**Background**
Cleaning contractors and solar plant owners lose yield to dust and bird lime on their modules. Washing by hand is slow, and people on wet, sloping glass fall. We build machines to order for single customers and want to offer a radio-controlled robot that drives over the modules and washes them with hose water. An operator steers it by sight.

**Goals**
- Wash a strip at least 900 mm wide in one pass, and 800 m² an hour on long rows, turns included.
- Work on wet glass at slopes up to 15°, and stay put there when stopped or without power.
- Cross gaps of 40 mm between modules.
- Cleaning depth adjustable to 15 mm into the glass line; the cleaning gear lifts 40 mm for driving over obstacles.
- Three hours' work on one charge, at 24 V and a mean of 150 W.

**Constraints**
- Twelve robots a year; a middle-priced product.
- Two people carry it: 45 kg at most, with 250 N on each lifting point.
- At most 1,400 mm wide and 1,200 mm long, without the hose and its connection.
- Mean pressure on the glass, over the running gear's footprint, 5 kPa at most. Nothing hard may run on the glass.
- Water comes by the customer's 12 mm hose at up to 4 bar; use 250 litres an hour at most. The full hose pulls with 20 N and must not get under the machine when it turns on the spot.
- Outdoors, in sun and spray: IP65. Wearing parts must be replaceable in a small workshop.
- An emergency stop on the machine.
- We have a general workshop with machining, sheet metal, welding and assembly. Local suppliers do castings, mouldings, extrusions, cutting, printing, coating and circuit boards.

# The design

**Standing on wet glass**

I budget 37 kg, which is 363 N. At 15° the slope pulls with 363 × sin 15° = 94 N and the hose with 20 N. A rotating brush adds its own drag. The robot needs grip more than power.

Four wheels with 75 mm tyres and a 30 mm contact patch stand on 0.009 m², which is 40 kPa. Two tracks, 75 mm wide with 670 mm between their axles, stand on 0.1 m²: 3.6 kPa. Over a 40 mm gap they still have 630 mm on the glass. So I take tracks.

I choose a bought T10 polyurethane belt, 1,780 mm long, with a guide rib and a soft studded EPDM tread. Three acetal rollers a side, 160 mm apart, press the lower run down between the end wheels.

I assume the tread slides at 25° on wet glass. Grip at 15° is then 363 × cos 15° × tan 25° = 163 N, less what the brush lifts off the tracks. The brush at its rated 2 Nm drags with 2 / 0.07 = 29 N, so the demand is 143 N. At its peak of 4 Nm the drag is 57 N and the robot slips. On 15° arrays the brush may therefore go only 10 mm deep, where I assume it takes 2 Nm. Even that is too much: wet bristles have a friction well under 0.67, so they lift over 29 / 0.67 = 43 N off the tracks and cost the last 43 × tan 25° = 20 N of grip. The brush needs softer bristles and a lower torque limit that leave enough grip even 15 mm deep, both to be found by test on wet glass; it may clean less well.

**A brush wider than the tracks**

A brush between the tracks would leave a dirty strip under each one. I put it in front and make it wider: the bristles cover 1,055 mm, against 858 mm over the side plates. The roller is a bought 140 mm nylon brush on an aluminium tube, under a 1,200 mm hood.

A gearmotor in line with the roller would stand some 160 mm out of the hood's end and use up nearly all the permitted width. It can't go inside the roller either, as the gearbox is 52 mm and the core's bore 50. It goes behind the hood and drives by a 1:1 T5 belt. At 3,000 / 6.75 = 444 rpm, 2 Nm takes 93 W of its 120 W.

The bearing at the belt end locates the roller. The other slides in a greased seat, 3 mm inward and 4 mm outward, so core and hood needn't match exactly in length.

Two arms carry the hood on pivots 300 mm behind the brush. They swing 4° down and 10° up, which moves the brush 21 mm down and 52 mm up. An M6 stop screw on each arm's tail, 50 mm behind the pivot, sets the depth: one turn is 6 mm at the brush. A bolt in an arc slot then clamps each arm. A powered lift would add weight and another drive for a setting that seldom changes. But an obstacle in mid-row would bring someone onto the wet glass, so the brush must get an electric lift worked by radio. It takes the place of the clamps and must hold without power, as the front handle sits on the hood; its force and weight have to be worked out.

**Keeping the hose out of the tracks**

A hose fixed at the rear can get under a track at the first turn on the spot. I feed the water in at the middle through a bought swivel, with a tube arm that drops the hose about 920 mm from the centre. The hood's corner is at 901 mm, so a hose hanging straight lands outside everything.

The arm is 16 × 3 mm 6061 tube. Under the hose it sees 20 N × 886 mm / 341 mm³ = 52 MPa. It rises 4° to pass over the raised hood. I estimate only about 4 mm of clearance there with the hose on it; that has to be tried.

Below the swivel, a stainless riser and a welded pipe lead the water through the electrics box, so no screwed or pushed joint lies inside it. A solenoid valve and four 120° nozzles follow. The nozzles hang 112 mm over the glass, where each fan is about 390 mm wide on a 268 mm pitch.

**Track drives**

Each track needs 143 / 2 × 0.07 = 5 Nm. The most a track can put down, on dry glass with a friction of 1, is 363 / 2 × 0.07 = 12.7 Nm. A 150 W motor on a 53:1 planetary gearbox, rated 12 Nm and 25 Nm at peak, covers both. The belt moves 440 mm a turn, so 56.6 rpm gives 24.9 m/min. The spring-applied brake of 1 Nm holds 53 Nm at the wheel; slope and hose ask 8 Nm from both together.

Hanging the wheel on the gearbox shaft would put the belt's pull on the gearbox bearings. Instead a turned hub runs in two 6004 bearings, 62 mm apart, in housings on both side plates. The keyed shaft slides in and carries torque only. At 25 Nm the key presses the hub with 4,167 N / (16 × 1.5 mm) = 174 MPa, so that hub is 7075.

Solid aluminium pulleys of this size weigh about 2.4 kg each, nearly 10 kg in all. I print them in PA12 powder with an 8 mm web and ribs; 48 a year don't pay for a mould. Screws would creep loose in nylon, so four 9 mm aluminium sleeves take the clamping and the torque. The web sees 25 Nm / 33 mm / 4 / 72 mm² = 2.6 MPa.

The front wheel's axle slides in slots: 6 mm to take up and 15 mm to slacken, enough for the belt's 7 mm rib to pass over a pulley.

**Frame and box**

Each track is a unit between two 6 mm laser-cut 6061 plates. It bolts to the box with four M8 studs. A 2 mm sheet box alone shouldn't carry the tracks, so two welded cross members of 25 × 25 × 2 mm tube run from side to side inside it. Lifting the rear handle with 250 N bends its member with 125 N × 218 mm = 27 Nm, or 21 MPa, and twists it with 125 N × 199 mm = 25 Nm, or 12 MPa.

At twelve a year the shapes stay tool-free. Tray, cover and hood are laser-cut 5052, folded and powder coated, with every hole cut in the flat. Hubs and the tracks' bearing housings are turned from bar. The lids are printed ASA; the left one lets the radio aerial work beneath it.

The battery holds 24 V × 20 Ah = 480 Wh, which is 3.2 h at 150 W. Three equal driver boards run the motors. The stop button cuts the contactor, the valve and the brakes by its wiring, so the brakes fall in whatever the processors do.

Each track motor has one lead with a keyed plug at the rear wall. One ten-core lead goes forward and divides for brush motor and valve in a potted junction behind the hood. Water goes forward in a 10 mm push-fit tube.

**Building and mending it**

The wall fittings, the cross members and the riser go into the tray first. Each track is built and run in on the bench, then goes on with four nuts. Boards and battery follow, then the cover and lids, the brush unit on its arms, and last the hose arm.

For a new belt, the outer plate comes off; all its screws are outside. Four screws free a track motor, however its braked wheel stands.

**Check against the brief**

- Strip 900 mm: met, 1,055 mm.
- 800 m² an hour: to be tested. Full speed gives 1.055 × 24.9 × 60 = 1,576 m², so about half the time may go on turns and overlap.
- 15° on wet glass: missed with this brush, whose lift uses up the calculated margin of about 20 N; to be tested with the new one.
- Staying put: brakes ample, 53 Nm each against 8 Nm in all; the tread's grip is to be tested.
- 40 mm gaps: met, with 630 of 670 mm of track still on the glass.
- Depth 15 mm: missed at 15°, where even 10 mm asks too much grip. On flatter arrays the arms reach 21 mm; the brush motor's torque at that depth is to be tested. Lift 40 mm: the arms reach 52 mm, but only by hand with the clamps slackened; for obstacles in mid-row it is missed until the electric lift is in.
- Three hours: 3.2 h calculated with a new battery, but missed with an aged one: 2.6 h at 80% of its capacity. It needs some 25 Ah, to be tested when aged.
- 45 kg: estimated at 37 to 40 kg without the electric lift, the line anchor and the larger battery; to be weighed with them.
- Size: met, 1,244 of 1,400 mm over the brush's end bolts and 1,081 of 1,200 mm long.
- 5 kPa: met, 3.6 kPa, or 4.4 kPa at the permitted 45 kg.
- Water: met, 4 × 0.75 × √(4/3) × 60 = 208 litres an hour at 4 bar, of 250 permitted. The elbow takes a hose 12 mm outside and 9 mm inside; the customer must be asked whether his is that.
- Hose clear of the tracks: reach met if the hose hangs straight, 920 mm against 901 mm; slack hose and the arm's clearance over the raised hood to be tested, and the arm lengthened or raised if they touch.
- Handles, 250 N: the rear cross member sees about 30 MPa in all, against some 105 MPa for welded 6061. The hood and arms under the front handle have to be worked out; both handles to be load tested.
- IP65: to be tested.
- Sun: not shown; the closed box's temperature has to be worked out and the plastics' UV resistance confirmed.
- Nothing hard on the glass: met; apart from the hose, only rubber tread and nylon bristles touch it, even with the brush fully lowered, when its splash discs clear the glass by 10 mm.
- Wearing parts: met; belts, brush and bearings come out with hand tools and a press.
- Emergency stop: met; the brush has no brake and coasts to a stop. That has to be timed, and a brake added if it endangers a hand.
- Cost: not costed; parts and hours have to be added up before release.

There are no edge sensors. The operator must see the edge. A safety line needs an anchor of its own, still to be designed: the handles are made for 250 N, less than the robot's weight. The frame must get one that catches the robot at an edge; its load, and a way to keep the line off the tracks and the hose arm, have to be worked out. The two arms are set separately, so unequal turns of the stop screws tilt the brush.

The model that follows doesn't yet have the softer brush, the electric lift, the line anchor or the larger battery. The robot can't be released without all four.

design.py (build123d, millimetres) builds the pieces and their assembly, and ends with product, the parts list, where each made piece names the folder of its shop programs. Its other words: bodies: what moves as one, the first standing still; joins: how the copies of a body hold; joints: a tree, each at 0 in the pose drawn; stops: copies that meet at the end of a range; couples: gears, screws, belts and cables; rolls: how it runs on the floor; cables: drawn only; order: each copy with the way it comes from, and how far; show: about six seconds of the product at work; comes_out: pulls right out; along: threaded on before the wire is fixed; yearly: how many are made in a year; spec: the ratings, loads, sizes and flows of such a product; drives: what moves each axis; tools: tool points with their payload; unit: two parts of one bought reducer or screw. Part 1 of 4:

FILE: design.py
"""Tracked solar panel cleaning robot with one front brush. It drives toward -y."""
from functools import cache
from itertools import pairwise
from math import asin, atan2, ceil, cos, degrees, pi, radians, sin, sqrt, tan

from build123d import *


# ---------------------------------------------------------------- sizes
PITCH = {3: 0.5, 4: 0.7, 5: 0.8, 6: 1, 8: 1.25}  # ISO 261 coarse
CLEAR = {3: 3.4, 4: 4.5, 5: 5.5, 6: 6.6, 8: 9}  # ISO 273 medium
CLINCH_HOLE = {3: 4.2, 4: 5.4}
INSERT = (3, 4, 4)  # heat-set: thread, hole, length
G18, G12 = (9.728, 0.907), (20.955, 1.814)  # ISO 228: diameter, pitch
BEARINGS = {"6004": (20, 27, 42, 12), "6002": (15, 20.4, 32, 9), "608": (8, 12.5, 22, 7)}  # ISO 15: bore, inner ring, outside, width
EDGE, BREAK = 0.5, 0.3  # lead-in chamfers, broken edges
SLIP = 0.04  # comes off a shaft that slides in
TIGHT_METAL, TIGHT_PLASTIC = 0.02, 0.08  # come off the seat of a pressed bearing or dowel
RING_SEATS = {"6002": 34, "608": 23.5}  # in acetal a bearing sits in a tolerance ring, whose waves spring 0.3; the seat grows 0.17 at 70 C

# Tracks: T10 belt, 1780 long, with a K13 guide rib and a rubber tread
TRACK_X, AXLE_Z, DRIVE_Y, WHEELBASE = 377.5, 87, 320, 670
IDLER_Y = DRIVE_Y - WHEELBASE
BELT_W, BELT_PITCH, TEETH = 75, 10, 44
PITCH_R = TEETH * BELT_PITCH / (2 * pi)
PULLEY_R, TOOTH_H, BELT_BACK = 69.1, 2.5, 2
TOOTH_ROOT, TOOTH_TIP, TOOTH_PLAY = 5.3, 3.5, 1
RIB_W, RIB_TIP, RIB_H = 13, 8, 7
STUD_ROWS, STUD_LANES, STUD_W, STUD_L, STUD_H, PAD_ROWS = 60, 5, 12, 21, 5, 3
TREAD_JOINT = 5  # between the ends of the tread strip
RIM_R, WEB_T, PULLEY_BORE, PULLEY_BOLT_R, PULLEY_RIBS = 62.5, 8, 52, 33, 8
# Four headed sleeves are pressed into a pulley's web and dowel it to its hub. The screws clamp metal only, and 25 Nm bears on the web with 2.6 MPa
SLEEVE_D, SLEEVE_HEAD, SLEEVE_HEAD_T, SLEEVE_SEAT = 9, 13, 2, 1.5

# Side frames
PLATE_T, PLATE_H, FRAME_GAP = 6, 80, 91
INNER_X, OUTER_X = TRACK_X - FRAME_GAP / 2, TRACK_X + FRAME_GAP / 2  # the faces toward the belt
INBOARD_X, OUTBOARD_X = INNER_X - PLATE_T, OUTER_X + PLATE_T
PLATE_TAIL, INNER_NOSE, OUTER_NOSE = 365, -466, -424
WINDOW_H = 46
OUTER_WINDOWS = [(222, 96), (65, 128), (-95, 128), (-248, 100)]  # middle, length
INNER_WINDOWS = [(222, 96), (28, 56), (-228, 64)]
ROLLER_D, ROLLER_W, ROLLER_L, ROLLER_STEP = 76, 50, 72, 160
ROLLER_YS = [DRIVE_Y - WHEELBASE / 2 + k * ROLLER_STEP for k in (1, 0, -1)]
ROLLER_Z = AXLE_Z - PULLEY_R + TOOTH_H + ROLLER_D / 2
GUIDE_W, GUIDE_DEPTH, ROLLER_BORE = 14, 22, 19  # the groove takes the belt's rib
SPACER_D, SPACER_Z = 16, 113
SPACER_FLATS, FLATS_L = 13, 12  # for a spanner
END_PLAY = 0.25  # at each collar; the rollers grow in the sun

# Hubs and bearing housings
HUB_HALF, HUB_FLANGE_D, HUB_FLANGE_T, SEAL_BORE, SEAL_W = 37, 78, 9, 25, 7
HUB_NOSE, KEYED_L, HUB_RELIEF = 51, 30, 16
HUB_LEAD, KEY_PLAY = 19.8, 0.05  # the bearing slips over the hub's nose as far as its seat; the keyway is D10, a sliding fit
PLUG_HOLE = 32.3  # at the hub's end
HOUSING_D, HOUSING_H, HOUSING_FLANGE_T, HOUSING_BOLT_R = 58, 28.5, 10, 34
HOUSING_RECESS, SHOULDER_BORE, DOWEL_D = 52, 37, 4
DOWEL_HOLE = 4.1  # in a housing, which so goes on any plate's pair of dowels
SEAT_Z = FRAME_GAP / 2 - HUB_HALF

# Belt tensioner
SLACKEN, TAKE_UP, TENSION_T = 15, 6, 15  # slackened, the belt's rib passes over a pulley
SLIDE_W, SLIDE_BACK, SLIDE_FRONT, SLIDE_THREAD = 25, 12, 42, 30
BLOCK_W, BLOCK_H, BLOCK_T, BLOCK_HOLE = 16, 44, 16, 14
DRAW_OFF = 9  # the draw screw's axis from the plate: a ring spanner goes on from above
TENSION_SLOT = (IDLER_Y + (SLACKEN - TAKE_UP) / 2, SLACKEN + TAKE_UP)  # middle, length
BLOCK_Y = IDLER_Y - SLIDE_FRONT - TAKE_UP - 1 - BLOCK_W / 2

# Track gearmotor (52 mm planetary face) and its cover, measured inboard from the gearbox's face
TRACK_RATIO, MOTOR_RPM = 53, 3000
GEARBOX_D, GEARBOX_L, SPIGOT_D, GEARBOX_BOLT_R, OUTPUT_D, OUTPUT_L = 52, 68, 32, 20, 12, 30
MOTOR_FLANGE_T, MOTOR_PILOT, SPIGOT_H, NOSE_BORE = 5, PLATE_T + 2, 3, 23
MOTOR_FLOAT = 0.3  # comes off the flange's pilot: the gearmotor is centred by its shaft in the hub, and then clamped
MOTOR_X = INBOARD_X - MOTOR_FLANGE_T
MOTOR_D, MOTOR_FROM, MOTOR_TO, BRAKE_D, BRAKE_TO = 70, 86, 150, 56, 170
NECK_D, NECK_L, CAN_D, CAN_FROM, CAN_L, CAN_FLANGE_T = 58, 62, 78, 82, 180, 8
NECK_BORE, CAN_BORE = 52.6, 73
CAP_H, CAP_SCREW_Z = 16, 5
CAP_SPIGOT, CAP_BORE, CAP_FLOOR, CAP_THREAD, GLAND_R, GLAND_THREAD = 18, 60, -8.5, 9, 20, 10
MOUTH_D, MOUTH_L, MOUTH_LEAD = 74.6, 9, 2.5  # wider than the cap's O-ring, which so passes the screw holes untouched
RING_GROOVE, RING_DEPTH, NECK_RING_Z, CAP_RING_Z = 2.65, 1.6, 6, 14  # for 2 mm O-rings

# Box
SHEET = 2
BOX_L, BOX_W, BOX_Z, BOX_TOP, SEAM_Z = 624, 320, 48, 146, 103
FLOOR_Z, RIM_Z, COVER_PLAY, CORNER_GAP = BOX_Z + SHEET, 137.2, 0.6, 0.2
SEAM_SCREW_XS, SEAM_SCREW_Z = [190 * k for k in (-1.5, -0.5, 0.5, 1.5)], 110
CROSS_Y, CROSS_Z, CROSS_TUBE, TAB_T, TAB_L, TAB_H, TAB_HOLE = 100, 69, 25, 6, 76, 30, 25
CROSS_L = BOX_L - 2 * SHEET - 2 * TAB_T
BOX_BOLT_YS = [side * CROSS_Y + k * TAB_HOLE for side in (-1, 1) for k in (-1, 1)]
PACKER_T = INBOARD_X - BOX_L / 2
PACKER_HOLE, BATTERY_WINDOW = 20, (30, 120)  # both save mass
LID_X, LID_W, LID_STEP, LID_TOP_W, LID_H, LID_SCREW = 207, 196, 22, 182, 43, 91
HATCH_W, LID_ROOM, LID_WALL, LID_COUNTERBORE = 160, 168, 3, 4
LID_GASKET, GASKET_W, LID_GASKET_T, LID_GROOVE, COVER_GASKET_T = 186, 6, 5, 3.4, 10  # both are squeezed by a third
GRIP_Y, GRIP_L, GRIP_OUT = 58, 44, 9
# Fittings in the walls: x, z, hole
KEY_SWITCH, CHARGE_SOCKET, BRUSH_SOCKET, WATER_OUTLET = (-222, 88, 22), (22, 80, 20), (55, 84, 16), (100, 90, 16)
MAIN_SWITCH, MAIN_CUTOUT, MAIN_BEZEL = (-174, 88), (28, 22), (33, 27)
SWITCH_GASKET_T, SWITCH_SEAT = 2, 1.4  # the switch's catches hold its bezel so far off the wall, and squeeze the gasket by 30%
VENT, FUSE, FUSE_L, STOP_WIRE = (-262, 80, 16), (200, 84, 22), 40, (0, 82, 8)
TRACK_SOCKETS = [(side * 130, 88, 16) for side in (-1, 1)]
# The stop button looks up and back from the middle of the rear wall, in the open between box and rear handle
POD_W, POD_LOW, POD_HIGH, POD_OUT, POD_WALL, POD_SCREW, POD_EAR = 48, 52, 100, 46, 3, 31, 4
STOP_BUTTON_D, POD_TILT, POD_FACE = 22, 45, 46
POD_MIDDLE = (POD_LOW + POD_HIGH) / 2

# Inside the box
BEAD = 9
BATTERY, BATTERY_PAD, BATTERY_TRAY_H, BATTERY_STUD = (150, 144, 80), (34, 130, 10), 28, (62, 50)
STRAP_W, STRAP_T, STRAP_Z, PAD_X = 25, 1.5, 10.5, 34
BATTERY_RECESS, BATTERY_LOOP, BATTERY_SOCKET = (26, 52, 48), (100, 26, 2), 10  # loop: span, rise, webbing
BATTERY_PLUGS = {"Battery plug": (-62, 46), "Charge plug": (-62, -46)}
CONTACTOR, BUS = (-78, -44), (-98, 40)
SMALL_FUSE, SMALL_FUSE_XS = (44, 14, 12), {"Control fuse": -192, "Charge fuse": 160}  # on the front cross member
CONTACTOR_EAR, BLOCK_EAR, EAR_T = 32, 36, 3
BOARD_T, BOARD_Z, BOARD_HOLE = 1.6, BOX_Z + 8, 3.2
DRIVER, DRIVER_XS, DRIVER_Y = (52, 92), [-LID_X + 55 * k for k in (-1, 0, 1)], -35
DRIVER_HOLES = [(a * 21.5, b * 41.5) for a in (-1, 1) for b in (-1, 1)]
DRIVER_PLUGS = {"Motor plug": (0, -36), "Power plug": (0, 39), "Signal plug": (-14, 27)}
BRIDGE_Y, BRIDGE_STEP, POWER_PIN = -15, 16, (4.5, 7.2)  # XT60: hole, pitch
STOP_PIN = (1.7, 3.96)  # JST VH: hole, pitch
CONTROLLER, CONTROLLER_AT = (160, 66), (-LID_X, 47)
CONTROLLER_HOLES = [(a * 75, b * 28) for a in (-1, 0, 1) for b in (-1, 1)]
CONTROLLER_PLUGS = {"left": (-60, -26), "right": (-16, -26), "brush": (44, -26), "precharge": (60, -26),
                    "radio": (-16, 26), "supply": (-58, 26), "stop": (16, 26), "contactor": (38, 26), "valve": (60, 26)}
PLUG_SIZES = {"Motor plug": (22.2, 9.6, 22), "Power plug": (15.6, 8.1, 24), "Signal plug": (12.4, 5.8, 10), "Radio plug": (9.9, 5.8, 10), "Output plug": (7.4, 5.8, 10),
              "Stop plug": (7.9, 8.5, 16.5), "Battery plug": (21, 10.4, 36), "Charge plug": (10.2, 5.2, 24)}
RECEIVER_AT, RECEIVER = (-35, -50), (26, 48, 12)
ANTENNA_AT, ANTENNA = (-170, -44, BOX_TOP + LID_H - LID_WALL), (40, 14, 2)
ANTENNA_LOOP = [(-205, -62, 150), (-262, 0, 154), (-207, 58, 158), (-160, 5, 162)]  # slack in its lead, so that the lid can be laid aside

# Handles
GRIP_D, HANDLE_H, HANDLE_SPAN, HANDLE_HALF, HANDLE_T, HANDLE_SOCKET, HANDLE_SCREW = 20, 48, 100, 106, 26, 18, 86
GRIP_WALL = 2
HANDLE_SEAT, HANDLE_COUNTERBORE = 30, 13  # each corner is bolted right through
REAR_HANDLE_Z, POST_W, POST_HIGH = 90, 16, 45  # the posts, inside the box
POST_Y, POST_Z = CROSS_Y + CROSS_TUBE / 2, CROSS_Z + (POST_HIGH - CROSS_TUBE) / 2
POST_L = BOX_W / 2 - SHEET - POST_Y
REAR_HANDLE_OUT, REAR_BRACKET_T, REAR_BRACKET_H = 91, 15, 24
HEEL_L, HEEL_Z, HEEL_SCREW_Z, HANDLE_THREAD = 20, 56, 65, 16  # a heel and a second bolt take the lift's moment
DOUBLER = (200, 60, 3)  # under the front handle

# Swivel and hose arm
RISER_D, RISER_NECK, RISER_TOP = 22, G12[0], 11
RISER_FLATS, RISER_BORE, RISER_THREAD = 19, 14, 14  # a spanner holds it while the swivel goes on
RISER_RELIEF = (18.2, 3.15)  # behind its thread: diameter, width
SWIVEL_Z = 178
RISER_H = SWIVEL_Z - FLOOR_Z  # it stands on the box's floor and is steadied by the cover
COLLAR_D, COLLAR_H, COLLAR_FLANGE, COLLAR_FLANGE_T = 30, 1, 50, 8  # the riser's bush in the cover
BONDED_SEAL = (8.7, 14, 1)  # for M8
PIPE_WALL, PIPE_BEND, PIPE_OUT, PIPE_GRIP = 1.5, 30, 13, 9  # one welded pipe leads the water through the box and stretches its grommet
FINE_10, PIPE_THREAD, OUTLET_THREAD = (10, 1), 10, 8  # the outlet is screwed on the pipe's end, M10 x 1
SWIVEL_D, SWIVEL_NUT_H, SWIVEL_H, SWIVEL_PORT_Z, SWIVEL_PORT, SWIVEL_PORT_D = 28, 14, 58, 44, 36, 22
UNION_FLATS, UNION_H, UNION_THREAD = 24, 16, 8
HOSE_ARM_D, HOSE_ARM_WALL, HOSE_ARM_L, HOSE_ARM_THREAD, HOSE_ARM_IN, ELBOW_THREAD = 16, 3, 900, 14, 22, 12
HOSE_ARM_TURN = 103
HOSE_ARM_RISE = 4  # so that it swings over the raised brush unit with 20 N of hose on it; drawn straight and unloaded
TUBE_D, TUBE_BORE, HOSE_D = 10, 7, 12

PIVOT_Y, CLAMP_R, LIFT = -285, 162, (-4, 10)
ARM_T, ARM_H, ARM_OFF, ARM_BEND, ARM_SCREWS = 6, 30, 24, 9, (270, 245)
ARM_X = INBOARD_X - ARM_OFF
PIN_D, PIN_BODY, BUSH_D, BUSH_FLANGE, PIVOT_PLAY = 12, 22, 16, 1.5, 0.4
ARM_TAIL, STOP_W, STOP_H, STOP_OUT, STOP_HOLE, STOP_THREAD = 50, 30, 16, 36, 9, 14  # a turn of a stop screw is 6 mm at the brush
STOP_Y, STOP_Z, STOP_OFF = PIVOT_Y + ARM_TAIL, AXLE_Z + (PLATE_H - STOP_H) / 2, ARM_OFF + ARM_T / 2

# Hood: five sides of a regular octagon
BRUSH_Y, BRUSH_Z, HOOD_Z, HOOD_LIP = -585, 70, 81, 44
HOOD_L, HOOD_AF, HOOD_T = 1200, 174, 1.5
HOOD_BACK = BRUSH_Y + HOOD_AF / 2
FRONT, FRONT_SLOPE, TOP, REAR_SLOPE, REAR = -90, -45, 0, 45, 90
END_T, END_X = 8, 598
END_SCREWS = [(FRONT, 4), (FRONT_SLOPE, 0), (TOP, 0), (REAR_SLOPE, 0), (REAR, -23)]  # facet, offset across it
SKIRT_SCREW_XS, SKIRT_SCREW_Z, SKIRT_Z, SKIRT_T = [164 * (k - 3.5) for k in range(8)], 60, 14, 3
BAR_L, BAR_H, BAR_T, BAR_SCREW_XS = 1100, 25, 8, (-150, -10, 520)
NOZZLE_XS, LINE_H = [268 * (k - 1.5) for k in range(4)], 17
TEE_L, TEE_D, FEED_TEE_L, SOCKET, FEED_TEE_TILT = 70, 18, 48, 16, 10
HOLDER_T, HOLDER_SCREW, HOLDER_LOBES = 5, 17, [(17, 11), (-4, 28), (-25, 16)]  # lobes: place up the slope, diameter
# The nozzles hang straight down between bristles and skirt, 112 over the glass: each fan is 390 wide there
TEE_STEM, TEE_FLATS, TEE_THREAD, HOLDER_WEB, STEM_D, STEM_L, STEM_SLOT = 13, 14, 7, 2, 14, 20, (-17.75, 22.5, 14.6)  # slot: place, length, width
STEM_SCREW_DOWN, STEM_SCREW_L, STEM_SCREW_BOSS = 5.5, 6, 8  # a set screw in each holder's front keeps the fan along the brush
CLIP_V, CLIP_H, CLIP_SCREW = 14, 11, 14
VALVE_X, VALVE_L, VALVE_D, VALVE_UP, VALVE_OUT = 51, 40, 24, 33, 16  # behind the hood, clear of the hand in the front handle
VALVE_EAR, VALVE_INLET, VALVE_PORT, COIL_D, COIL_DOWN = 23, 8, 30, 26, 11
# One round lead of ten cores comes from the brush's plug; it divides for motor and valve in a potted junction behind the hood
JUNCTION_X, JUNCTION_W, JUNCTION_TOP = -75, 28, 112
JUNCTION_LOW, JUNCTION_OUT, JUNCTION_WALL, JUNCTION_EAR, PORT_L, PORT_OUT = 56, 18, 2, 21, 6, 8
MOTOR_CABLE, LEAD_D, VALVE_LEAD_D, LEAD_OUT, LEAD_DOWN, VALVE_LEAD_UP = 8, 7, 3, 5, 21, 16

# Brush and its drive
BRUSH_D, CORE_D, CORE_BORE, CORE_L, TUFT_ROWS, TUFTS, TUFT_STEP = 140, 60, 50, 1100, 44, 14, 24
PLUG_L, DISC_D, DISC_T, STUB_D, STUB_SHOULDER, CORE_SCREW = 32, 78, 3, 20, 7.5, 11
PLUG_BORE, PLUG_FLOOR, STUB_THREAD = 30, 4, 16
FLANGE_D, FLANGE_H, FLANGE_T, FLANGE_SCREW, FLANGE_EAR, FLANGE_SPIGOT, FLANGE_BORE = 42, 18, 8, 30, 16, 30, 24
# The bearing at the belt's end locates the brush, between a shoulder and a circlip. The other slides in a greased seat, and so takes up the lengths of core and hood
BRUSH_SEAT_Z, BRUSH_FLOAT, FLOAT_SEAT, STUB_CAP_T = 5, 3, 32.03, 6
BRUSH_SEAT_END = BRUSH_SEAT_Z + BEARINGS["6002"][3]
CIRCLIP_GROOVE, CIRCLIP_T, CIRCLIP_BORE = (35.7, 1.6), 1.5, 29  # DIN 472 34 x 1.5; groove: diameter, width
BRUSH_RATIO, BRUSH_CENTRES, BRUSH_BELT_TILT = 6.75, 125, 6
BRUSH_SLACKEN, BRUSH_TAKE_UP, BRUSH_SPIGOT, BRUSH_BOLT_R = 3, 1.5, 26, 21  # the motor slides in its bracket's slots
T5_TEETH, T5_R, T5_W, T5_HUB, T5_FACE, T5_FLANGE_R = 30, 23.45, 10, 12, 16, 25.5  # T5 pulleys
BRUSH_MOTOR = (BRUSH_CENTRES * cos(radians(BRUSH_BELT_TILT)), -BRUSH_CENTRES * sin(radians(BRUSH_BELT_TILT)))  # from the brush's axis
BRUSH_MOTOR_D, BRUSH_GEARBOX_L, BRUSH_MOTOR_L = 52, 45, 84
BRACKET_T, BRACKET_BEND, MOUNT_R, MOUNT_TOP, MOUNT_FOOT, MOUNT_SCREWS = 4, 5, 31, 100, 50, (-528, -510)
# The bracket has a foot on each side of the belt's pull: one on the hood bar, the other between the belt's runs, on a tongue of the hood and the end plate's edge
FOOT_W, TONGUE_Z, TONGUE_SCREW = 24, 60, 6
TONGUE_SCREWS = [(REAR, HOOD_Z - TONGUE_Z + side * TONGUE_SCREW) for side in (-1, 1)]
FOOT_PLAY, HEAD_RECESS = 0.3, (3, 1)  # in the guard's side, for the foot and its screws' heads: height, depth
NOTCH_X, NOTCH_Z, GUARD_WALL, GUARD_SCREW_X = -570, 92, 2.5, -568
CASE_X, CASE_HOLE, CASE_DRAIN, CASE_LUG = -554, 29, 8, 10  # the belt's case inside the hood
CASE_SCREWS = [(-563, 80), (-572, TONGUE_Z)]  # x, z; the second also passes the bracket's foot

STANDING = (Align.CENTER, Align.CENTER, Align.MIN)
HANGING = (Align.CENTER, Align.CENTER, Align.MAX)
CUT = Mode.SUBTRACT


# ---------------------------------------------------------------- sketches and features that pieces share
def polar(r, angle, about=(0, 0)):
    return (about[0] + r * cos(radians(angle)), about[1] + r * sin(radians(angle)))


def bolt_circle(r, count, start=0):
    return [polar(r, start + 360 * k / count) for k in range(count)]


def half_section(*corners):
    """Half the section of a round piece, from corners (radius, z) or (radius, z, chamfer)."""
    points = []
    for before, corner, after in zip(corners[-1:] + corners[:-1], corners, corners[1:] + corners[:1]):
        here = Vector(corner[:2])
        points += [here + (Vector(other[:2]) - here).normalized() * corner[2] for other in (before, after)] if corner[2:] else [here]
    with BuildSketch(Plane.XZ) as section:
        Polygon(*points, align=None)
    return section.sketch


def ring_section(bore, outside, low, high, edge=0):
    return half_section(*[(d / 2, z, edge) if edge and d else (d / 2, z) for d, z in ((bore, low), (outside, low), (outside, high), (bore, high))])


def folded(line, t, plane=Plane.XY, r=None):
    """The section of a bent sheet that lies to the left of a line."""
    r, near = r or t, [Vector(p) for p in line]
    normals = [(b - a).normalized().rotate(Axis.Z, 90) for a, b in pairwise(near)]
    mitres = [normals[0], *[(m + n) / (1 + m.dot(n)) for m, n in pairwise(normals)], normals[-1]]
    far = [p + m * t for p, m in zip(near, mitres)]
    with BuildSketch(plane) as section:
        Polygon(*near, *far[::-1], align=None)
        for (m, n), a, b in zip(pairwise(normals), near[1:], far[1:]):
            outer, inner = (a, b) if m.cross(n).Z > 0 else (b, a)
            fillet(section.vertices().sort_by_distance(outer)[0], r + t)
            fillet(section.vertices().sort_by_distance(inner)[0], r)
    return section.sketch


def holes(d, points, plane=Plane.XY):
    with BuildSketch(plane) as pattern:
        with Locations(*points):
            Circle(d / 2)
    return pattern.sketch


def frame(length, width, rim, r):
    with BuildSketch() as ring:
        RectangleRounded(length, width, r)
        RectangleRounded(length - 2 * rim, width - 2 * rim, max(r - rim, 2), mode=CUT)
    return ring.sketch


def drilled(depth, d):
    """How deep a blind thread is drilled."""
    return depth + 3 * PITCH[d]


@cache
def tapped(d, depth):
    """A blind tapped hole, down from z = 0, to be taken out of a piece."""
    core = round(d - PITCH[d], 1) / 2
    with BuildPart() as hole:
        revolve(half_section((0, 0), (d / 2, 0), (d / 2, -depth), (core, -depth), (core, -drilled(depth, d)), (0, -drilled(depth, d) - core * tan(radians(31)))), Axis.Z)
    return hole.part


def pan(length, width, height):
    """A sheet with four walls folded up; the walls meet corner to corner."""
    bend = 2 * SHEET
    with BuildPart() as part:
        for plane, across, along in ((Plane.XZ, length, width), (Plane.YZ, width, length)):
            extrude(folded([(-across / 2, height), (-across / 2, 0), (across / 2, 0), (across / 2, height)], SHEET, plane), along / 2 - bend, both=True)
        with Locations((0, 0, bend)):
            with GridLocations(0, width - SHEET, 1, 2):
                Box(length - 2 * (SHEET + CORNER_GAP), SHEET, height - bend, align=STANDING)
            with GridLocations(length - SHEET, 0, 2, 1):
                Box(SHEET, width - 2 * (SHEET + CORNER_GAP), height - bend, align=STANDING)
    return part.part


def at(point, z_dir=(0, 0, 1), x_dir=None):
    z_dir = Vector(z_dir)
    return Plane(point, x_dir or ((0, 1, 0) if abs(z_dir.X) > 0.9 else (1, 0, 0)), z_dir).location


def facet(angle, x=0, across=0, out=0):
    """A place on a facet of the hood, about the brush's axis; z points out of the hood."""
    return Pos(0, 0, HOOD_Z - BRUSH_Z) * Rot(-angle, 0, 0) * Pos(x, across, HOOD_AF / 2 + out)


def hood_line(across_flats):
    """The hood's section from its rear lip to its front lip, about the brush's axis."""
    corners = [polar(across_flats / 2 / cos(radians(22.5)), 22.5 + 45 * k, (0, HOOD_Z - BRUSH_Z)) for k in range(4)]
    return [(across_flats / 2, HOOD_LIP - BRUSH_Z), *corners, (-across_flats / 2, HOOD_LIP - BRUSH_Z)]


def round_the_belt(s, r):
    """The point at radius r from the pulleys' axes, s along a track belt's pitch line."""
    half = WHEELBASE + pi * PITCH_R
    turns, s = divmod(s % (2 * half), half)
    x, y = (s - WHEELBASE / 2, r) if s <= WHEELBASE else polar(r, 90 - degrees((s - WHEELBASE) / PITCH_R), (WHEELBASE / 2, 0))
    return (-x, -y) if turns else (x, y)


def belt_blocks(places, r0, r1, w0, w1, plane=Plane.XY):
    """Teeth, studs or slits round a track belt, w0 wide at radius r0 and w1 at r1."""
    with BuildSketch(plane) as blocks:
        corners = [[round_the_belt(s + k * w / 2, r) for k, w, r in ((-1, w0, r0), (1, w0, r0), (1, w1, r1), (-1, w1, r1))] for s in places]
        add([Face(Wire.make_polygon(c)) for c in corners])
    return blocks.sketch


def belt_band(centres, r0, r1):
    with BuildSketch() as band:
        SlotCenterToCenter(centres, 2 * r1)
        SlotCenterToCenter(centres, 2 * r0, mode=CUT)
    return band.sketch


# ---------------------------------------------------------------- box
def ears(middle, x=0, y=0):
    return [(middle[0] + side * x, middle[1] + side * y) for side in (-1, 1)]


BATTERY_HOLES = [(a * BATTERY_STUD[0], b * BATTERY_STUD[1]) for a in (-1, 1) for b in (-1, 1)]
FLOOR_STUDS = {
    "battery tray": [(LID_X + x, y) for x, y in BATTERY_HOLES],
    "units": ears(CONTACTOR, y=CONTACTOR_EAR) + ears(BUS, y=BLOCK_EAR),
}
STANDOFFS = [(x + a, DRIVER_Y + b) for x in DRIVER_XS for a, b in DRIVER_HOLES] + [(CONTROLLER_AT[0] + a, CONTROLLER_AT[1] + b) for a, b in CONTROLLER_HOLES]
HANDLE_FEET = ears((0, 0), x=HANDLE_SCREW)
POD_SCREWS = ears((0, POD_MIDDLE), x=POD_SCREW)
LID_HOLES = [(a * LID_SCREW, b * LID_SCREW) for a in (-1, 1) for b in (-1, 1)]
LID_SCREWS = [(side * LID_X + x, y) for side in (-1, 1) for x, y in LID_HOLES]


@cache
def make_tray():
    with BuildPart() as part:
        add(pan(BOX_L, BOX_W, RIM_Z - BOX_Z))
        with BuildSketch():  # studs, standoffs and the riser's foot screw
            add([holes(4, sum(FLOOR_STUDS.values(), [])), holes(CLINCH_HOLE[3], STANDOFFS), holes(CLEAR[8], [(0, 0)])])
        extrude(amount=SHEET, mode=CUT)
        wall = Plane.XZ.shift_origin((0, 0, -BOX_Z))
        with BuildSketch(wall):
            for x, z, d in (KEY_SWITCH, CHARGE_SOCKET, BRUSH_SOCKET, WATER_OUTLET):
                add(holes(d + 0.3, [(x, z)]))
            with Locations(MAIN_SWITCH):
                Rectangle(MAIN_CUTOUT[0] + 0.3, MAIN_CUTOUT[1] + 0.3)
        extrude(amount=BOX_W, mode=CUT)
        with BuildSketch(wall):  # rear wall
            for x, z, d in (STOP_WIRE, VENT, FUSE, *TRACK_SOCKETS):
                add(holes(d + 0.3, [(x, z)]))
            add([holes(CLEAR[6], [(x, z) for x, _ in HANDLE_FEET for z in (REAR_HANDLE_Z, HEEL_SCREW_Z)]), holes(CLINCH_HOLE[4], POD_SCREWS)])
        extrude(amount=-BOX_W, mode=CUT)
        extrude(holes(CLINCH_HOLE[4], [(x, SEAM_SCREW_Z) for x in SEAM_SCREW_XS], wall), BOX_W, both=True, mode=CUT)
        extrude(holes(CLEAR[8], [(y, CROSS_Z - BOX_Z) for y in BOX_BOLT_YS], Plane.YZ), BOX_L, both=True, mode=CUT)
    return part.part


@cache
def make_cover():
    """Drawn open side up."""
    over = 2 * (SHEET + COVER_PLAY)
    with BuildPart() as part:
        add(pan(BOX_L + over, BOX_W + over, BOX_TOP - SEAM_Z))
        with BuildSketch():
            with GridLocations(2 * LID_X, 0, 2, 1):
                RectangleRounded(HATCH_W, HATCH_W, 5)
            add([holes(CLINCH_HOLE[4], LID_SCREWS), holes(COLLAR_D + 1, [(0, 0)])])
        extrude(amount=SHEET, mode=CUT)
        extrude(holes(CLEAR[4], [(x, BOX_TOP - SEAM_SCREW_Z) for x in SEAM_SCREW_XS], Plane.XZ), BOX_W, both=True, mode=CUT)
    return part.part


@cache
def make_cover_gasket():
    with BuildPart() as part:
        extrude(frame(BOX_L, BOX_W, COVER_GASKET_T - 1, 2), COVER_GASKET_T)
    return part.part


@cache
def make_lid():
    with BuildPart() as part:
        with BuildSketch():
            RectangleRounded(LID_W, LID_W, 8)
        extrude(amount=LID_STEP)
        chamfer(part.edges().group_by(Axis.Z)[0], 2)
        fillet(part.edges().group_by(Axis.Z)[-1], 2)
        with BuildSketch(Plane.XY.offset(LID_STEP)):
            RectangleRounded(LID_TOP_W, LID_TOP_W, 16)
        extrude(amount=LID_H - LID_STEP, taper=5)
        chamfer(part.edges().group_by(Axis.Z)[-1], 2)
        with BuildSketch(Plane.XY.offset(8)):  # finger grips
            with Locations((0, GRIP_Y)):
                RectangleRounded(LID_W + 2 * GRIP_OUT, GRIP_L, 7)
        extrude(amount=LID_STEP - 8)
        with BuildSketch():
            RectangleRounded(LID_ROOM, LID_ROOM, 13)
        extrude(amount=LID_H - LID_WALL, mode=CUT)
        extrude(frame(LID_GASKET + 1, LID_GASKET + 1, GASKET_W + 1, 22.5), LID_GROOVE, mode=CUT)
        with Locations(*[(x, y, LID_STEP) for x, y in LID_HOLES]):
            CounterBoreHole(CLEAR[4] / 2, 4.1, LID_COUNTERBORE)
    return part.part


@cache
def make_lid_gasket():
    with BuildPart() as part:
        extrude(frame(LID_GASKET, LID_GASKET, GASKET_W, 22), LID_GASKET_T)
    return part.part


@cache
def make_switch_gasket():  # closed-cell and self-adhesive
    with BuildPart() as part:
        with BuildSketch():
            RectangleRounded(*MAIN_BEZEL, 1)
            Rectangle(*MAIN_CUTOUT, mode=CUT)
        extrude(amount=SWITCH_GASKET_T)
    return part.part


@cache
def make_cross_member():
    with BuildPart() as part:
        with BuildSketch(Plane.YZ):
            RectangleRounded(CROSS_TUBE, CROSS_TUBE, SHEET)
            Rectangle(CROSS_TUBE - 2 * SHEET, CROSS_TUBE - 2 * SHEET, mode=CUT)
        extrude(amount=CROSS_L / 2, both=True)
    return part.part


@cache
def make_end_tab():
    with BuildPart() as part:
        with BuildSketch():
            RectangleRounded(TAB_L, TAB_H, 4)
            add([holes(CLEAR[8], ears((0, 0), x=TAB_HOLE)), holes(6, [(0, 0)])], mode=CUT)
        extrude(amount=TAB_T)
    return part.part


@cache
def make_packer():  # tapped, so that a track unit's four bolts stand as studs
    with BuildPart() as part:
        Box(TAB_L, TAB_H, PACKER_T, align=STANDING)
        Hole(PACKER_HOLE / 2)
        with GridLocations(2 * TAB_HOLE, 0, 2, 1):
            Hole(8 / 2)
    return part.part


POD_BUTTON = Pos(0, POD_OUT, POD_HIGH - POD_FACE * sin(radians(POD_TILT)) - POD_MIDDLE) * Rot(-POD_TILT, 0, 0) * Pos(0, -POD_FACE / 2, 0)


@cache
def make_stop_pod():  # its open side, on y = 0, lies on the rear wall
    half, run, drop = (POD_HIGH - POD_LOW) / 2, *polar(POD_FACE, POD_TILT)
    with BuildSketch(Plane.YZ) as side:
        Polygon((-POD_WALL, -half), (POD_OUT - 2 * half + drop, -half), (POD_OUT, half - drop), (POD_OUT - run, half), (-POD_WALL, half), align=None)
    with BuildPart() as part:
        extrude(side.sketch, POD_W / 2, both=True)
        with BuildSketch(Plane.XZ):
            RectangleRounded(2 * POD_SCREW + 14, 2 * half, 4)
            add(holes(CLEAR[4], ears((0, 0), x=POD_SCREW)), mode=CUT)
        extrude(amount=-POD_EAR)
        extrude(offset(side.sketch, -POD_WALL, mode=Mode.PRIVATE), POD_W / 2 - POD_WALL, both=True, mode=CUT)
        split(bisect_by=Plane.XZ, keep=Keep.BOTTOM)
        with Locations(POD_BUTTON):
            Hole((STOP_BUTTON_D + 0.5) / 2, POD_WALL + 1)
    return part.part


BATTERY_TRAY = (BATTERY[0] + 2 * SHEET + 2, BATTERY[1] + 2 * SHEET + 2)


@cache
def make_battery_tray():
    with BuildPart() as part:
        add(pan(*BATTERY_TRAY, BATTERY_TRAY_H))
        with BuildSketch():
            add(holes(CLEAR[4], BATTERY_HOLES))
            RectangleRounded(*BATTERY_WINDOW, 5)
        extrude(amount=SHEET, mode=CUT)
        with BuildSketch(Plane.XZ):
            with Locations((0, STRAP_Z + 1.5)):
                SlotOverall(STRAP_W + 5, 4)
        extrude(amount=BATTERY[1], both=True, mode=CUT)
    return part.part


@cache
def make_battery_pad():
    with BuildPart() as part:
        with BuildSketch():
            RectangleRounded(*BATTERY_PAD[:2], 4)
        extrude(amount=BATTERY_PAD[2])
    return part.part


def bare_board(size, mounting, plug, pin):
    with BuildPart() as part:
        with BuildSketch():
            RectangleRounded(*size, 2)
            add([holes(BOARD_HOLE, mounting), holes(pin[0], ears(plug, x=pin[1] / 2))], mode=CUT)
        extrude(amount=BOARD_T)
    return part.part


@cache
def make_driver_board():
    return bare_board(DRIVER, DRIVER_HOLES, DRIVER_PLUGS["Power plug"], POWER_PIN)


@cache
def make_controller_board():
    return bare_board(CONTROLLER, CONTROLLER_HOLES, CONTROLLER_PLUGS["stop"], STOP_PIN)


@cache
def make_handle_post():  # leads the rear handle's load into the cross member
    with BuildPart() as part:
        Box(POST_W, POST_HIGH, POST_L, align=STANDING)
        with Locations((0, POST_Z - REAR_HANDLE_Z)):
            Hole(CLEAR[6] / 2)
        with Locations((0, POST_Z - HEEL_SCREW_Z, POST_L)):
            add(tapped(6, HANDLE_THREAD), mode=CUT)
    return part.part


REAR_BRACKET_THREADS = [at((x, 0, REAR_BRACKET_T / 2), (way, 0, 0)) for x, way in ((0, -1), (REAR_HANDLE_OUT, 1))]


@cache
def make_handle_bracket():
    """x points back from the box's wall, y up from the rear handle's height."""
    half, low = REAR_BRACKET_H / 2, HEEL_Z - REAR_HANDLE_Z
    with BuildPart() as part:
        with BuildSketch() as side:
            Polygon((0, half), (0, low), (HEEL_L, low), (HEEL_L, -half), (REAR_HANDLE_OUT, -half), (REAR_HANDLE_OUT, half), align=None)
            fillet(side.vertices().sort_by_distance((HEEL_L, -half))[0], 6)
        extrude(amount=REAR_BRACKET_T)
        with Locations(*REAR_BRACKET_THREADS):
            add(tapped(6, HANDLE_THREAD), mode=CUT)
        extrude(holes(CLEAR[6], [(HEEL_SCREW_Z - REAR_HANDLE_Z, REAR_BRACKET_T / 2)], Plane.YZ), HEEL_L, mode=CUT)
    return part.part


@cache
def make_handle_doubler():
    with BuildPart() as part:
        with BuildSketch():
            RectangleRounded(*DOUBLER[:2], 6)
            add(holes(CLEAR[6], HANDLE_FEET), mode=CUT)
        extrude(amount=DOUBLER[2])
    return part.part


@cache
def make_handle_corner():
    nose, top, heel = HANDLE_SPAN / 2, HANDLE_H + HANDLE_T / 2, 2 * HANDLE_SCREW - HANDLE_HALF + 4
    with BuildPart() as part:
        with BuildSketch(Plane.XZ) as side:
            Polygon((heel, 0), (HANDLE_HALF, 0), (HANDLE_HALF - 15, top), (nose, top), (nose, top - HANDLE_T), (heel, top - HANDLE_T), align=None)
            fillet(side.vertices().sort_by_distance((HANDLE_HALF, top))[0], 28)
            fillet(side.vertices().sort_by_distance((heel, top - HANDLE_T))[0], 10)
        extrude(amount=HANDLE_T / 2, both=True)
        fillet([e for e in part.edges() if abs(e.center().Y) > 1 and e.center().Z > 1 and e.center().X > nose + 1], 5)
        extrude(holes(GRIP_D + 0.3, [(0, HANDLE_H)], Plane.YZ), nose + HANDLE_SOCKET, mode=CUT)
        with Locations((HANDLE_SCREW, 0, top)):
            CounterBoreHole(CLEAR[6] / 2, HANDLE_COUNTERBORE / 2, top - HANDLE_SEAT)
    return part.part


@cache
def make_handle_tube():
    with BuildPart() as part:
        half = HANDLE_SPAN / 2 + HANDLE_SOCKET
        revolve(ring_section(GRIP_D - 2 * GRIP_WALL, GRIP_D, -half, half), Axis.Z)
    return part.part


# ---------------------------------------------------------------- track units
HOUSING_BOLTS = bolt_circle(HOUSING_BOLT_R, 4, 45)
HOUSING_DOWELS = bolt_circle(HOUSING_BOLT_R, 2)
GEARBOX_BOLTS = bolt_circle(GEARBOX_BOLT_R, 4)
PULLEY_BOLTS = bolt_circle(PULLEY_BOLT_R, 4, 45)
BLOCK_SCREWS = [(BLOCK_Y, side * BLOCK_HOLE) for side in (-1, 1)]
STOP_SCREWS = ears((STOP_Y, STOP_Z - AXLE_Z), x=STOP_HOLE)


def at_drive(points):
    return [(DRIVE_Y + x, y) for x, y in points]


def side_plate(nose, nose_r, windows):
    """What both plates of a track share. x is the robot's y, and y = 0 the axles' height."""
    with BuildSketch() as plate:
        with Locations((nose, 0)):
            Rectangle(PLATE_TAIL - nose, PLATE_H, align=(Align.MIN, Align.CENTER))
        fillet(plate.vertices().group_by(Axis.X)[-1], 32)
        fillet(plate.vertices().group_by(Axis.X)[0], nose_r)
        for y, length in windows:
            with Locations((y, 0)):
                SlotOverall(length, WINDOW_H, mode=CUT)
        with Locations((TENSION_SLOT[0], 0)):
            SlotCenterToCenter(TENSION_SLOT[1], CLEAR[8], mode=CUT)
        add(holes(CLEAR[5], [(y, ROLLER_Z - AXLE_Z) for y in ROLLER_YS]), mode=CUT)
        add(holes(CLEAR[6], [(y, SPACER_Z - AXLE_Z) for y in ROLLER_YS]), mode=CUT)
        add([holes(DOWEL_D - TIGHT_METAL, at_drive(HOUSING_DOWELS)), holes(5, BLOCK_SCREWS)], mode=CUT)
    return plate.sketch


@cache
def make_inner_plate():
    with BuildPart() as part:
        with BuildSketch():
            add(side_plate(INNER_NOSE, 12, INNER_WINDOWS))
            add([holes(HOUSING_RECESS + 0.8, [(DRIVE_Y, 0)]), holes(CLEAR[5], at_drive(HOUSING_BOLTS)), holes(CLEAR[6], [(PIVOT_Y, 0)])], mode=CUT)
            add([holes(CLEAR[8], [(y, CROSS_Z - AXLE_Z) for y in BOX_BOLT_YS]), holes(CLEAR[5], STOP_SCREWS)], mode=CUT)
            with BuildLine():  # the brush clamp's slot; its ends stop the bolt's square neck
                ends = [[(Pos(PIVOT_Y, 0) * Rot(0, 0, -lift) * Pos(-r, 4 * way)).position for r in (CLAMP_R - 4.5, CLAMP_R + 4.5)] for lift, way in zip(LIFT, (-1, 1))]
                for low, high in zip(*ends):
                    RadiusArc(low, high, (low - Vector(PIVOT_Y, 0)).length)
                for a, b in ends:
                    Line(a, b)
            make_face(mode=CUT)
        extrude(amount=PLATE_T)
    return part.part


@cache
def make_outer_plate():
    with BuildPart() as part:
        with BuildSketch():
            add(side_plate(OUTER_NOSE, 18, OUTER_WINDOWS))
            add([holes(PLUG_HOLE, [(DRIVE_Y, 0)]), holes(CLEAR[5], at_drive(HOUSING_BOLTS))], mode=CUT)
        extrude(amount=PLATE_T)
    return part.part


ROD_THREADS = {5: 12, 6: 14, 8: 17}


def tie_rod(d, thread):
    """A rod between the side plates, tapped at both ends."""
    with BuildPart() as part:
        revolve(ring_section(0, d, 0, FRAME_GAP, BREAK), Axis.Z)
        with Locations(at((0, 0, 0), (0, 0, -1)), at((0, 0, FRAME_GAP))):
            add(tapped(thread, ROD_THREADS[thread]), mode=CUT)
    return part.part


def collar(bore, outside, length):
    with BuildPart() as part:
        revolve(ring_section(bore, outside, 0, length, BREAK), Axis.Z)
    return part.part


def spanner_flats(across_flats, z):
    """What the mill takes off a round piece for a spanner."""
    with BuildPart() as flats:
        with Locations((0, 0, z)):
            with PolarLocations(across_flats / 2, 2):
                Box(across_flats, 2 * across_flats, FLATS_L, align=(Align.MIN, Align.CENTER, Align.CENTER))
    return flats.part


@cache
def make_frame_spacer():
    with BuildPart() as part:
        add(tie_rod(SPACER_D, 6))
        add(spanner_flats(SPACER_FLATS, FRAME_GAP / 2), mode=CUT)
    return part.part


@cache
def make_roller_axle():
    return tie_rod(BEARINGS["608"][0], 5)


@cache
def make_idler_axle():
    return tie_rod(BEARINGS["6004"][0], 8)


@cache
def make_roller_collar():
    return collar(8.2, 12, (FRAME_GAP - ROLLER_L) / 2 - END_PLAY)


@cache
def make_idler_collar():
    return collar(20.5, 26, SEAT_Z - END_PLAY)


@cache
def make_roller():
    seat, width = RING_SEATS["608"] - TIGHT_PLASTIC, BEARINGS["608"][3]
    end, tread, boss = ROLLER_L / 2, ROLLER_W / 2, 18
    half = [(ROLLER_D / 2 - GUIDE_DEPTH, GUIDE_W / 2), (ROLLER_D / 2, GUIDE_W / 2), (ROLLER_D / 2, tread, 1.5), (boss, tread), (boss, end, EDGE), (seat / 2, end, EDGE), (seat / 2, end - width), (ROLLER_BORE / 2, end - width)]
    with BuildPart() as part:
        revolve(half_section(*half, *[(r, -z, *edge) for r, z, *edge in half[::-1]]), Axis.Z)
    return part.part


@cache
def make_pulley():
    root, groove = PULLEY_R - TOOTH_H - 0.2, PULLEY_R - RIB_H - 1
    with BuildPart() as part:
        with BuildSketch():
            Circle(PULLEY_R)
            with PolarLocations(0, TEETH):  # ISO 17396 T10 grooves
                mouth, floor = (TOOTH_ROOT + TOOTH_PLAY + 0.6) / 2, (TOOTH_TIP + TOOTH_PLAY) / 2
                Polygon((root, -floor), (PULLEY_R + 0.5, -mouth), (PULLEY_R + 0.5, mouth), (root, floor), align=None, mode=CUT)
            Circle((PULLEY_BORE + 0.3) / 2, mode=CUT)
        extrude(amount=BELT_W / 2, both=True)
        for way in (-1, 1):
            revolve(half_section((0, way * WEB_T / 2), (RIM_R - 7, way * WEB_T / 2), (RIM_R, way * 13), (RIM_R, way * BELT_W / 2), (0, way * BELT_W / 2)), Axis.Z, mode=CUT)
        with BuildSketch(Plane.XZ):
            Polygon((42, -WEB_T / 2), (RIM_R + 1, -BELT_W / 2 + 5), (RIM_R + 1, BELT_W / 2 - 5), (42, WEB_T / 2), align=None)
        rib = extrude(amount=1.5, both=True, mode=Mode.PRIVATE)
        with PolarLocations(0, PULLEY_RIBS, 180 / PULLEY_RIBS):
            add(rib)
        revolve(half_section((groove, -RIB_TIP / 2 - 0.5), (PULLEY_R + 1, -RIB_W / 2 - 1.2), (PULLEY_R + 1, RIB_W / 2 + 1.2), (groove, RIB_TIP / 2 + 0.5)), Axis.Z, mode=CUT)
        for way in (-1, 1):
            revolve(half_section((0, way * (WEB_T / 2 - 1)), (PULLEY_BORE / 2, way * (WEB_T / 2 - 1)), (PULLEY_BORE / 2 + 1, way * WEB_T / 2), (0, way * WEB_T / 2)), Axis.Z, mode=CUT)
        with PolarLocations(47.5, PULLEY_RIBS):
            Hole(7)
        with Locations(*PULLEY_BOLTS):
            Hole(SLEEVE_D / 2)
    return part.part


@cache
def make_pulley_sleeve():  # its head lies on the web, on z = 0
    bore, body, nose, head, end = CLEAR[5] / 2, (SLEEVE_D + TIGHT_PLASTIC) / 2, (SLEEVE_D - SLIP) / 2, SLEEVE_HEAD / 2, -WEB_T - SLEEVE_SEAT
    with BuildPart() as part:
        revolve(half_section((bore, end), (nose, end, BREAK), (nose, EDGE - WEB_T), (body, 2 * EDGE - WEB_T), (body, 0), (head, 0), (head, SLEEVE_HEAD_T, BREAK), (bore, SLEEVE_HEAD_T)), Axis.Z)
    return part.part


HUB_FLANGE_Z = -WEB_T / 2 - HUB_FLANGE_T
KEY_W, KEY_L, KEYWAY_TO = 4, 20, OUTPUT_D / 2 + 1.8  # DIN 6885


@cache
def make_drive_hub():
    bore, _, _, width = BEARINGS["6004"]
    journal, land, pilot, flange = (bore + TIGHT_METAL / 2) / 2, SEAL_BORE / 2, PULLEY_BORE / 2, HUB_FLANGE_D / 2
    with BuildPart() as part:
        revolve(half_section(
            (OUTPUT_D / 2, -HUB_NOSE, EDGE), (HUB_LEAD / 2, -HUB_NOSE, EDGE), (HUB_LEAD / 2, -HUB_HALF - 1), (journal, -HUB_HALF - EDGE),
            (journal, width - HUB_HALF), (land, width - HUB_HALF, 1), (land, HUB_FLANGE_Z),
            (flange, HUB_FLANGE_Z, EDGE), (flange, -WEB_T / 2, EDGE), (pilot, -WEB_T / 2), (pilot, WEB_T / 2, EDGE), (land, WEB_T / 2),
            (land, HUB_HALF - width, 1), (journal, HUB_HALF - width), (journal, HUB_HALF + 1, EDGE), (HUB_RELIEF / 2, HUB_HALF + 1),
            (HUB_RELIEF / 2, KEYED_L - HUB_NOSE), (OUTPUT_D / 2, KEYED_L - HUB_NOSE)), Axis.Z)
        with Locations((0, 0, -HUB_NOSE)):
            Box(KEYWAY_TO, KEY_W + KEY_PLAY, KEYED_L, align=(Align.MIN, Align.CENTER, Align.MIN), mode=CUT)
        with Locations(*[(x, y, -WEB_T / 2) for x, y in PULLEY_BOLTS]):
            CounterBoreHole(5 / 2, SLEEVE_D / 2, SLEEVE_SEAT)
    return part.part

@cache
def make_idler_hub():
    seat, width = BEARINGS["6004"][2] - TIGHT_METAL, BEARINGS["6004"][3]
    pilot, flange, inside = PULLEY_BORE / 2, HUB_FLANGE_D / 2, SHOULDER_BORE / 2
    with BuildPart() as part:
        revolve(half_section(
            (seat / 2, -HUB_HALF, EDGE), (pilot, -HUB_HALF, EDGE), (pilot, HUB_FLANGE_Z), (flange, HUB_FLANGE_Z, EDGE), (flange, -WEB_T / 2, EDGE), (pilot, -WEB_T / 2),
            (pilot, HUB_HALF, EDGE), (seat / 2, HUB_HALF, EDGE), (seat / 2, HUB_HALF - width), (inside, HUB_HALF - width), (inside, width - HUB_HALF), (seat / 2, width - HUB_HALF)), Axis.Z)
        with Locations(*[(x, y, -WEB_T / 2) for x, y in PULLEY_BOLTS]):
            CounterBoreHole(5 / 2, SLEEVE_D / 2, SLEEVE_SEAT)
    return part.part


@cache
def make_bearing_housing():
    seat, flange, recess = (BEARINGS["6004"][2] - TIGHT_METAL) / 2, HUB_FLANGE_D / 2, SEAT_Z - 3
    with BuildPart() as part:
        revolve(half_section(
            (HOUSING_RECESS / 2, 0, BREAK), (flange, 0, EDGE), (flange, HOUSING_FLANGE_T, EDGE), (HOUSING_D / 2, HOUSING_FLANGE_T), (HOUSING_D / 2, HOUSING_H, 3),
            (seat, HOUSING_H, 0.3), (seat, SEAT_Z), (SHOULDER_BORE / 2, SEAT_Z), (SHOULDER_BORE / 2, recess), (HOUSING_RECESS / 2, recess)), Axis.Z)
        with Locations(*HOUSING_BOLTS):
            Hole(5 / 2)
        with Locations(*HOUSING_DOWELS):
            Hole(DOWEL_HOLE / 2)
    return part.part


@cache
def make_motor_flange():  # its pilot leads the gearbox into the bearing housing; the gearbox's face lies on z = 0
    seat, flange, pilot, end = (SPIGOT_D + SLIP) / 2, CAN_D / 2, (HOUSING_RECESS - MOTOR_FLOAT) / 2, -MOTOR_FLANGE_T - MOTOR_PILOT
    with BuildPart() as part:
        revolve(half_section(
            (NOSE_BORE / 2, end), (pilot, end, EDGE), (pilot, -MOTOR_FLANGE_T), (flange, -MOTOR_FLANGE_T, EDGE), (flange, 0, EDGE),
            (seat, 0, BREAK), (seat, -SPIGOT_H - 0.5), (NOSE_BORE / 2, -SPIGOT_H - 0.5)), Axis.Z)
        with Locations(*HOUSING_BOLTS, *GEARBOX_BOLTS):
            Hole(CLEAR[5] / 2)
    return part.part


@cache
def make_tension_slide():
    with BuildPart() as part:
        with Locations((SLIDE_BACK, 0, 0)):
            Box(SLIDE_BACK + SLIDE_FRONT, SLIDE_W, TENSION_T, align=(Align.MAX, Align.CENTER, Align.MIN))
        Hole(CLEAR[8] / 2)
        with Locations(at((-SLIDE_FRONT, 0, DRAW_OFF), (-1, 0, 0))):
            add(tapped(6, SLIDE_THREAD), mode=CUT)
    return part.part


@cache
def make_tension_block():
    with BuildPart() as part:
        Box(BLOCK_W, BLOCK_H, BLOCK_T, align=STANDING)
        with GridLocations(0, 2 * BLOCK_HOLE, 1, 2):
            Hole(CLEAR[5] / 2)
        extrude(holes(CLEAR[6], [(0, DRAW_OFF)], Plane.YZ), BLOCK_W, both=True, mode=CUT)
    return part.part


CAP_SCREW_ANGLES = (90, 210, 330)


def radial(r, angle, z):
    return at((*polar(r, angle), z), (*polar(1, angle), 0), (0, 0, 1))


@cache
def make_motor_cover():
    groove, low, high = GEARBOX_D / 2 + RING_DEPTH, NECK_RING_Z - RING_GROOVE / 2, NECK_RING_Z + RING_GROOVE / 2
    with BuildPart() as part:
        revolve(half_section(
            (NECK_BORE / 2, 0, EDGE), (CAN_D / 2, 0, EDGE), (CAN_D / 2, CAN_FLANGE_T), (NECK_D / 2, CAN_FLANGE_T), (NECK_D / 2, NECK_L), (CAN_D / 2, CAN_FROM),
            (CAN_D / 2, CAN_L, EDGE), (MOUTH_D / 2, CAN_L, BREAK), (MOUTH_D / 2, CAN_L - MOUTH_L), (CAN_BORE / 2, CAN_L - MOUTH_L - MOUTH_LEAD),
            (CAN_BORE / 2, CAN_FROM + 1), (NECK_BORE / 2, NECK_L + 1),
            (NECK_BORE / 2, high), (groove, high), (groove, low), (NECK_BORE / 2, low)), Axis.Z)
        extrude(holes(CLEAR[5], HOUSING_BOLTS), CAN_FLANGE_T, mode=CUT)
        with Locations(*[radial(CAN_D / 2, a, CAN_L - CAP_SCREW_Z) for a in CAP_SCREW_ANGLES]):
            Hole(CLEAR[3] / 2, 5)
    return part.part


@cache
def make_motor_cap():
    spigot, groove, low, high = CAN_BORE / 2 - 0.1, CAN_BORE / 2 - RING_DEPTH, -CAP_RING_Z - RING_GROOVE / 2, -CAP_RING_Z + RING_GROOVE / 2
    pilot = MOUTH_D / 2 - 0.1
    with BuildPart() as part:
        revolve(half_section(
            (0, CAP_FLOOR), (CAP_BORE / 2, CAP_FLOOR), (CAP_BORE / 2, -CAP_SPIGOT, EDGE), (spigot, -CAP_SPIGOT, EDGE), (spigot, low), (groove, low), (groove, high),
            (spigot, high), (spigot, 1 - MOUTH_L - MOUTH_LEAD), (pilot, 1 - MOUTH_L), (pilot, 0), (CAN_D / 2, 0), (CAN_D / 2, CAP_H, 5), (0, CAP_H)), Axis.Z)
        with Locations((0, -GLAND_R, CAP_H)):  # M16 x 1.5 for the gland
            CounterBoreHole(14.5 / 2, 16 / 2, GLAND_THREAD)
        with Locations(*[radial(pilot, a, -CAP_SCREW_Z) for a in CAP_SCREW_ANGLES]):  # blind, so that they don't pass the O-ring by
            add(tapped(3, CAP_THREAD), mode=CUT)
    return part.part


# ---------------------------------------------------------------- brush unit
@cache
def make_pivot_pin():
    body = ARM_OFF - BUSH_FLANGE
    with BuildPart() as part:
        end = ARM_OFF + ARM_T + PIVOT_PLAY
        revolve(half_section((3, 0), (PIN_BODY / 2, 0, EDGE), (PIN_BODY / 2, body, EDGE), ((PIN_D - 0.2) / 2, body), ((PIN_D - 0.2) / 2, end, EDGE), (3, end)), Axis.Z)
    return part.part


@cache
def make_pivot_bush():
    with BuildPart() as part:
        seat = (BUSH_D + 0.1) / 2
        revolve(half_section((PIN_D / 2, -BUSH_FLANGE, 0.3), (PIN_BODY / 2, -BUSH_FLANGE), (PIN_BODY / 2, 0), (seat, 0), (seat, ARM_T, EDGE), (PIN_D / 2, ARM_T)), Axis.Z)
    return part.part


@cache
def make_clamp_spacer():
    return collar(8.5, 20, ARM_OFF)


@cache
def make_brush_arm():
    """About its pivot: x points back along the arm, z inboard. It is turned over for the other side. Its tail bears on the stop screw."""
    reach, foot = PIVOT_Y - HOOD_BACK, ARM_X - ARM_SCREWS[-1] + 12
    with BuildPart() as part:
        extrude(folded([(-reach, foot), (-reach, 0), (ARM_TAIL, 0)], ARM_T, Plane.XZ, ARM_BEND), ARM_H / 2, both=True)
        extrude(holes(ARM_H, [(ARM_TAIL, 0)]), ARM_T)
        extrude(holes(BUSH_D, [(0, 0)]) + holes(8.5, [(-CLAMP_R, 0)]), ARM_T, mode=CUT)
        extrude(holes(CLEAR[6], [(0, ARM_X - x) for x in ARM_SCREWS], Plane.YZ), -reach, mode=CUT)
    return part.part


@cache
def make_stop_block():  # stands on the inner plate, over the arm's tail
    with BuildPart() as part:
        Box(STOP_W, STOP_H, STOP_OUT, align=STANDING)
        with Locations(*[at((x, 0, 0), (0, 0, -1)) for x in (-STOP_HOLE, STOP_HOLE)]):
            add(tapped(5, STOP_THREAD), mode=CUT)
        extrude(holes(6, [(0, STOP_OFF)], Plane.XZ), STOP_H, both=True, mode=CUT)
    return part.part


END_SCREW_X, BAR_V = END_X - END_T / 2, HOOD_Z - AXLE_Z
BAR_HOLES = [(side * x, 6) for side in (-1, 1) for x in ARM_SCREWS] + [(x, 5) for x in (*BAR_SCREW_XS, *MOUNT_SCREWS, VALVE_X - VALVE_EAR, VALVE_X + VALVE_EAR, JUNCTION_X - JUNCTION_EAR, JUNCTION_X + JUNCTION_EAR)]
HOOD_HOLES = [  # facet, x, across, diameter
    *[(angle, side * END_SCREW_X, v, CLEAR[4]) for side in (-1, 1) for angle, v in END_SCREWS + TONGUE_SCREWS],
    *[(FRONT, x, SKIRT_SCREW_Z - HOOD_Z, CLEAR[4]) for x in SKIRT_SCREW_XS],
    *[(FRONT_SLOPE, x, HOLDER_SCREW, CLEAR[4]) for x in NOZZLE_XS],
    *[(TOP, side * CLIP_SCREW, CLIP_V, CLEAR[4]) for side in (-1, 1)],
    *[(REAR_SLOPE, side * HANDLE_SCREW, 0, CLEAR[6]) for side in (-1, 1)],
    *[(REAR, x, HOOD_Z - z, CLEAR[4]) for x, z in CASE_SCREWS],
    *[(REAR, x, BAR_V, CLEAR[d]) for x, d in BAR_HOLES],
    (REAR, GUARD_SCREW_X, END_SCREWS[-1][1], CLINCH_HOLE[4]),
]


@cache
def make_hood():
    with BuildPart() as part:
        extrude(folded(hood_line(HOOD_AF), HOOD_T, Plane.YZ, 2), HOOD_L / 2, both=True)
        for d in sorted({hole[3] for hole in HOOD_HOLES}):
            with Locations(*[facet(*hole[:3]) for hole in HOOD_HOLES if hole[3] == d]):
                Hole(d / 2, 2 * HOOD_T)
        with BuildSketch(Plane(facet(FRONT_SLOPE))):  # under the nozzle holders
            with Locations(*[(x, STEM_SLOT[0]) for x in NOZZLE_XS]):
                SlotOverall(*STEM_SLOT[1:], rotation=90)
        extrude(amount=-HOOD_T, mode=CUT)
        with BuildSketch(Plane.XZ.offset(-HOOD_AF / 2)):  # ways for the belt's two runs
            with Locations((NOTCH_X, NOTCH_Z - BRUSH_Z)):
                Rectangle(HOOD_L / 2, HOOD_AF, align=Align.MAX)
            with Locations((0, TONGUE_Z - BRUSH_Z)):
                Rectangle(HOOD_L, FOOT_W, mode=CUT)
        extrude(amount=HOOD_T, mode=CUT)
    return part.part


END_THREAD = 12
